**Wafer susceptor for a small epitaxy reactor**

**Who and why**
- Laboratories growing gallium nitride on single wafers, loading the reactor by hand.
- They need a replaceable tray that carries the wafer and passes heat into it evenly.

**Volume and cost**
- 1,000 a year; unit cost below 200 dollars.

**Must fit**
- Wafer: 100 mm diameter, with a 32.5 mm flat; silicon 0.525 mm thick or sapphire 0.65 mm thick.
- Reactor base: a plain heated seat, 105 mm diameter and 4 mm deep, with no moving parts.
- Flat tweezers: lower blade 6 mm wide and 0.3 mm thick, brought in level over the base.

**Targets**
- The wafer is never squeezed between 20 and 1,100 °C.
- Wafer centre within 1.2 mm of the seat's centre, at up to 100 rpm.
- Growth face never above its surroundings, and at most 0.6 mm below them.
- At most 2% of the wafer's back without hot surface directly behind it.
- The blade reaches at least 4 mm under the wafer, even at its flat.
- At most 2.5 mm stands above the base, to keep the gas flow smooth.
- Mass below 100 g, for quick heating.
- At least 150 growth runs.

**Environment**
- Hydrogen, nitrogen, ammonia and trimethylgallium at about 200 mbar; hydrogen chloride for cleaning.
- Empty bake-out at 1,200 °C.
- No carbon, dust or metal may reach the wafer.

# The design

## What heat and gas ask for

The mechanical loads are tiny. A sapphire wafer weighs about 20 g (7,854 mm² × 0.65 mm × 0.00398 g/mm³). At 100 rpm and 0.9 mm off centre, the sideways force is 0.020 kg × (10.5 rad/s)² × 0.0009 m = 0.002 N, against a weight of 0.2 N. Gravity holds both wafer and tray, so there are no clamps.

Heat is the real load. At 1,100 °C the top radiates about 0.8 × 5.67×10⁻⁸ × 1,373⁴ × 0.0085 m² = 1,370 W, taking an emissivity of 0.8. All of it comes up through the tray, so the tray must conduct well. It must also withstand hot ammonia and hydrogen, and stay clean.

## A core that conducts and a skin that seals

The tray's volume comes to about 42.9 cm³, which allows the materials to be compared by mass.

| Option | Mass | Verdict |
|---|---|---|
| Bare graphite | 77 g | Ammonia and hydrogen attack it; it sheds carbon |
| Solid silicon carbide | 137 g | Over 100 g, and every face needs diamond tools |
| Molybdenum | 437 g | Far over 100 g |
| Graphite with a silicon carbide skin | 83 g | Chosen |

The cost aim also favours graphite: it turns and mills dry with ordinary shapes of tool, and only one face then needs diamond polishing.

The skin must survive every heating cycle. Silicon carbide expands by about 4.3 ppm/K, so I specify a fine-grain isostatic graphite of 4.1 to 4.5 ppm/K. The largest mismatch, 0.2 ppm/K over 1,230 K from the coating temperature, is a strain of 0.025%. Sharp edges would concentrate it, so every edge is rounded.

## Holding a wafer that grows more than its tray

| Way to hold the wafer | Result |
|---|---|
| Flat plate with locating pins | The growth face stands 0.525 to 0.65 mm above the plate all round, which the brief forbids |
| Shallow round pocket | The wafer sits below the rim around it, but 3.2 mm of pocket floor lies bare beside its flat |
| Shallow pocket with one straight side | The rim follows the flat too; chosen |

Over 1,080 K, sapphire at about 8.1 ppm/K grows 0.87 mm across its diameter. The pocket, at about 4.2 ppm/K, grows only 0.46 mm. A cold play below 0.41 mm would therefore end in a squeezed wafer. I cut the graphite pocket at 101.2 mm; 0.1 mm of skin on the wall brings it to 101.0 mm. The cold play is 1.0 mm, and about 0.6 mm remains hot.

The straight side lies opposite the recess, 48.3 mm from the pocket's centre, or 48.2 mm once coated. Flats vary in length; one of only 30 mm lies 47.7 mm from the wafer's centre and still has 0.5 mm of room. Beside a 32.5 mm flat, at 47.3 mm, 0.9 mm of floor lies bare, or 1.4 mm when the wafer has slid away. The straight side also limits how far the wafer may be turned: beyond about 4°, or 2° with a 30 mm flat, hot sapphire would press on this side and on the wall opposite.

The pocket is 1 mm deep. The skin raises floor and rim equally, so the depth stays. Sapphire lies 0.35 mm below the rim and silicon 0.475 mm. A pocket of 1.3 mm would put silicon 0.775 mm down, past the limit.

The pocket wall has a 0.3 mm foot radius and a 0.25 mm lip radius. After coating it is straight from 0.2 to 0.65 mm above the floor. The middle of either wafer's edge, at 0.26 or 0.325 mm, meets this straight part.

## Getting a blade under the wafer

| Way to lift the wafer | Why it wins or loses |
|---|---|
| Lift pins through the tray | The base has nothing to move them |
| Two opposite recesses | Slightly over 2% of the wafer's back loses its hot surface, rounded edges included; the limit is 2% |
| One recess through the rim | About 1.1% lost; chosen |

The recess is 8 mm wide, 12 mm long from the outer wall and 0.6 mm below the pocket floor. Between its root radii the floor is flat over 8 − 2 × 0.38 = 7.24 mm, which gives the 6 mm blade 0.62 mm on each side. The 0.3 mm blade has almost 0.3 mm of free height under the wafer.

The brief asks for the reach even at the flat, so the flat sets the length, although the straight side keeps it opposite the recess. At the recess, the flat would lie 47.3 mm from the wafer's centre, or 46.8 mm from the pocket's centre with the wafer slid away. A centred square blade stops 40.6 mm from the centre, so it would reach 6.2 mm under the flat. Pushed against one side, it meets the rounded corner at 41.7 mm and would still reach about 5 mm. The round edge that does lie there is at least 49.4 mm from the pocket's centre, so the blade reaches over 7 mm under it.

## Six millimetres, set from above and below

The blade comes in level over the base, so the recess floor must lie above the 4 mm seat. In a 6 mm disc that floor is 4.4 mm above the graphite underside, or 4.6 mm above the seat's floor once both faces are coated. This clears the base's top by 0.6 mm. A 5 mm disc would put it 0.4 mm too low. A 7 mm disc would stand 3.2 mm above the base, over the limit.

The 5 mm of graphite under the pocket spreads heat sideways. The flux is 1,370 W / 0.0085 m² = 161 kW/m², so the drop through it is about 8 K at graphite's cold conductivity of 100 W/m·K, and more when hot.

The outer diameter is 104 mm, or 104.2 mm coated. That leaves 0.8 mm of play in the seat. The tray grows 0.47 mm, so it would stay free even in a seat that didn't grow. The outer wall does the centring and the underside stays plain. The rim is 1.4 mm wide before coating, and 3.7 mm at the middle of the straight side.

## Made from a slice of rod

At 1,000 a year, turning suits the round disc, and milling suits its pocket with the straight side. Graphite can't be cast to this shape.

| Piece | Material | Process | What it asks of the shape |
|---|---|---|---|
| Core | Purified isostatic graphite | Sawn from rod, turned on both sides, pocket and recess milled | Plain wall to grip; radii that tools leave; recess open to the edge |
| Skin, on every face | Silicon carbide, 100 µm | Vapour deposition, two runs of 50 µm | 0.1 mm of room per face; rounded edges and roots |

All cuts are dry, because coolant would stay in the pores. A 6 mm end mill with 0.3 mm corners cuts the pocket, and 4 mm radii at the ends of the straight side let it move round. A 3.175 mm corner-radius end mill cuts the recess; its 1.7 mm corners are slightly larger than the cutter's radius, so the tool moves round them. The root radius is 0.38 mm. A ball mill rounds the pocket's lip to 0.25 mm, and the recess edges and rim ends to 0.2 mm, while the outer edges of the disc are turned to 0.5 mm.

No skin grows where the tray rests in the furnace. A single run would leave bare graphite at those points, so the tray is turned over for the second.

The graphite rod is bought in; the tray has no bought parts.

## From slice to first wafer

1. Saw a slice of about 9 mm, which leaves stock to grip.
2. Turn the underside, lower wall and edge; reverse in soft jaws and turn the upper wall and the top.
3. Mill the pocket and the recess, round their edges and blend the feet of the rim ends.
4. Wash in pure water, dry, and purify in hot chlorine.
5. Coat with the pocket down, turn over and coat again.
6. Diamond-polish the pocket floor, taking off at most 15 µm; inspect, wash and bag.
7. Lay the tray in its seat and bake it empty before loading a wafer. Lay the wafer with its flat along the straight side, the gap between them even by eye. The round seat accepts the recess at any angle; it is drawn at 217°.

## Check against the brief

| Target | Verdict |
|---|---|
| Wafer never squeezed | Missed if sapphire is laid more than about 4° askew, or 2° with a 30 mm flat. With the flat along the straight side, there is about 0.6 mm of play with sapphire at 1,100 °C. An estimated 0.2 mm remains at the worst tolerances, to be confirmed by measurement |
| Centred within 1.2 mm | Met: 0.53 mm in the pocket, towards the wafer's flat, + 0.4 mm in the seat = 0.93 mm |
| Growth face 0 to 0.6 mm below surroundings | Met along the rim: 0.35 mm for sapphire, up to 0.49 mm for silicon after polishing. The straight side brings the rim to within 0.9 mm of the centred wafer's flat, where a round pocket would leave 3.2 mm of bare floor. Missed at the recess, where the rim is open and the growth face stands above the recess floor. Before release, the buyer must agree to the gap in the rim, which a level blade can't do without |
| At most 2% of back without hot surface | Met: 8.4 × 10.2 mm over 7,854 mm² is 1.1%, rounded edges included |
| Blade reach of 4 mm | Met: over 7 mm under the round edge at the recess; about 5 mm at worst even if the flat lay there |
| At most 2.5 mm above base | Met: 6.2 − 4 = 2.2 mm |
| Below 100 g | Met: 77 g of graphite + 6 g of skin = 83 g |
| 150 runs | To be tested |
| Clean in process gases and at 1,200 °C | To be tested; purified core, skin on every face |
| Below 200 dollars | Not costed; machining, purifying, coating and polishing must be quoted before release. Served by the graphite core, only two coating runs and one polished face |

Six weak spots stay open:
- A sapphire wafer laid askew by more than about 4°, or 2° with a 30 mm flat, can be squeezed when hot; for now, the person loading it must set it straight by eye. Before release, either the straight side must move out until no angle squeezes the wafer, which bares more floor at the flat, or a loading gauge must set the angle. Neither is in the model yet.
- At the gap in the rim the wafer's edge stands open to the gas flow; the effect on growth there is to be tested.
- The wafer will run cooler over the recess; how much is to be tested.
- The furnace support marks carry only one 50 µm layer; the 150-run test must show whether it lasts.
- The narrow rim ends can chip in handling and bare the graphite; a chipped tray must not be used.
- One pinhole exposes the core, and the tray must then be replaced; a fresh skin over the old one would use up the wafer's play.

design.py (build123d, millimetres) builds the pieces and their assembly, and ends with product, the parts list, where each made piece names the folder of its shop programs. Its other words: order: each copy with the way it comes from, and how far; part_of: the larger machine; yearly: how many are made in a year; spec: the ratings, loads, sizes and flows of such a product.

FILE: design.py
"""SiC-coated graphite susceptor: carries one 100 mm wafer in an epitaxy reactor."""
from build123d import *


# Sizes are those of the graphite core; the SiC grows on every face.
COAT_UM = 100  # two runs of 50
OUTER_D = 104
SEAT_D = OUTER_D + 1  # seat in the reactor's heated base, which centres the outer wall
THICKNESS = 6
EDGE_R = 0.5  # outer edges, rounded so that the coat doesn't crack

WAFER_D = 100  # SEMI M1 wafer
POCKET_D = WAFER_D + 1.2  # wafer pocket 100: play 1.0 once coated, 0.6 round sapphire at 1100 C
POCKET_DEPTH = 1
LIP_R = 0.25  # top of the pocket wall
FOOT_R = 0.3  # foot of the pocket wall
FLAT_X = 48.3  # pocket's centre to its straight side; a wafer's flat lies at 47.3, a short one at 47.7
FLAT_R = 4  # ends of the straight side, for a 6 mm cutter

RECESS_W = 8  # takes the lower blade of wafer tweezers
RECESS_L = 12  # from the outer wall
RECESS_DEPTH = 0.6  # under the pocket floor, for a blade of 0.3
RECESS_R = 1.7  # its two corners, a little over the corner-radius cutter
ROOT_R = 0.38  # foot of its walls, so that the coat grows without a seam
BREAK_R = 0.2  # its edges and the rim's ends
RECESS_ANGLE = 217

FLOOR_Z = THICKNESS - POCKET_DEPTH
RECESS_Z = FLOOR_Z - RECESS_DEPTH


def make_susceptor():
    with BuildPart() as susceptor:
        # Disc; its flat underside lies in the seat of the heated base
        with BuildSketch():
            Circle(OUTER_D / 2)
        extrude(amount=THICKNESS)
        fillet(susceptor.edges().filter_by(GeomType.CIRCLE), EDGE_R)

        # Wafer pocket, which leaves the rim; its straight side, toward -X, follows the wafer's flat
        with BuildPart(mode=Mode.SUBTRACT) as pocket:
            with BuildSketch(Plane.XY.offset(FLOOR_Z)):
                Circle(POCKET_D / 2)
                with Locations((-FLAT_X, 0)):
                    Rectangle(POCKET_D, POCKET_D, align=(Align.MAX, Align.CENTER), mode=Mode.SUBTRACT)
            extrude(amount=POCKET_DEPTH)
            fillet(pocket.edges().filter_by(Axis.Z).sort_by(Axis.X)[:2], FLAT_R)
            fillet(pocket.edges().group_by(Axis.Z)[0], FOOT_R)
        fillet(susceptor.edges(Select.LAST).group_by(Axis.Z)[-1], LIP_R)

        # Pick-up recess, open through the rim toward +X
        with BuildPart(mode=Mode.SUBTRACT) as recess:
            with BuildSketch(Plane.XY.offset(RECESS_Z)):
                with Locations((OUTER_D / 2, 0)):
                    RectangleRounded(2 * RECESS_L, RECESS_W, RECESS_R)
            extrude(amount=THICKNESS)
            fillet(recess.edges().group_by(Axis.Z)[0], ROOT_R)
        fillet(susceptor.edges(Select.NEW), BREAK_R)
    return susceptor.part


if __name__ == "__main__":
    assembly = Compound(children=[
        Location((0, 0, 0), (0, 0, RECESS_ANGLE)) * make_susceptor(),  # Susceptor-1
    ])

product = {
    "name": "SiC-coated graphite wafer susceptor",
    "yearly": 1000,
    "part_of": "MOCVD epitaxy reactor",
    "pieces": {
        # Purified isostatic graphite that expands 4.1 to 4.5 ppm/K, to match its coat
        "Susceptor": {"folder": "susceptor", "material": "graphite", "finish": "#7484a6 silicon carbide"},
    },
    "order": [{"put": ["Susceptor-1"]}],
    "spec": {
        "size": [OUTER_D, OUTER_D, THICKNESS],  # before coating
        "grams": 83,  # 77 of graphite and 6 of SiC
        "wafer": WAFER_D,
        "mates": [["Susceptor-1", f"wafer pocket {WAFER_D}", [0, 0, FLOOR_Z], [0, 0, 1]],
                  ["Susceptor-1", f"reactor seat {SEAT_D}", [0, 0, 0], [0, 0, -1]]],
        "vacuum": ["Susceptor-1"],  # lies wholly in the chamber and is no wall of it
        "wetted": ["Susceptor-1"],
        "meets": ["H2", "N2", "NH3", "trimethylgallium", "HCl"],
        "mbar": 200,
        "range_c": [20, 1100],
        "bake_c": 1200,
    },
}
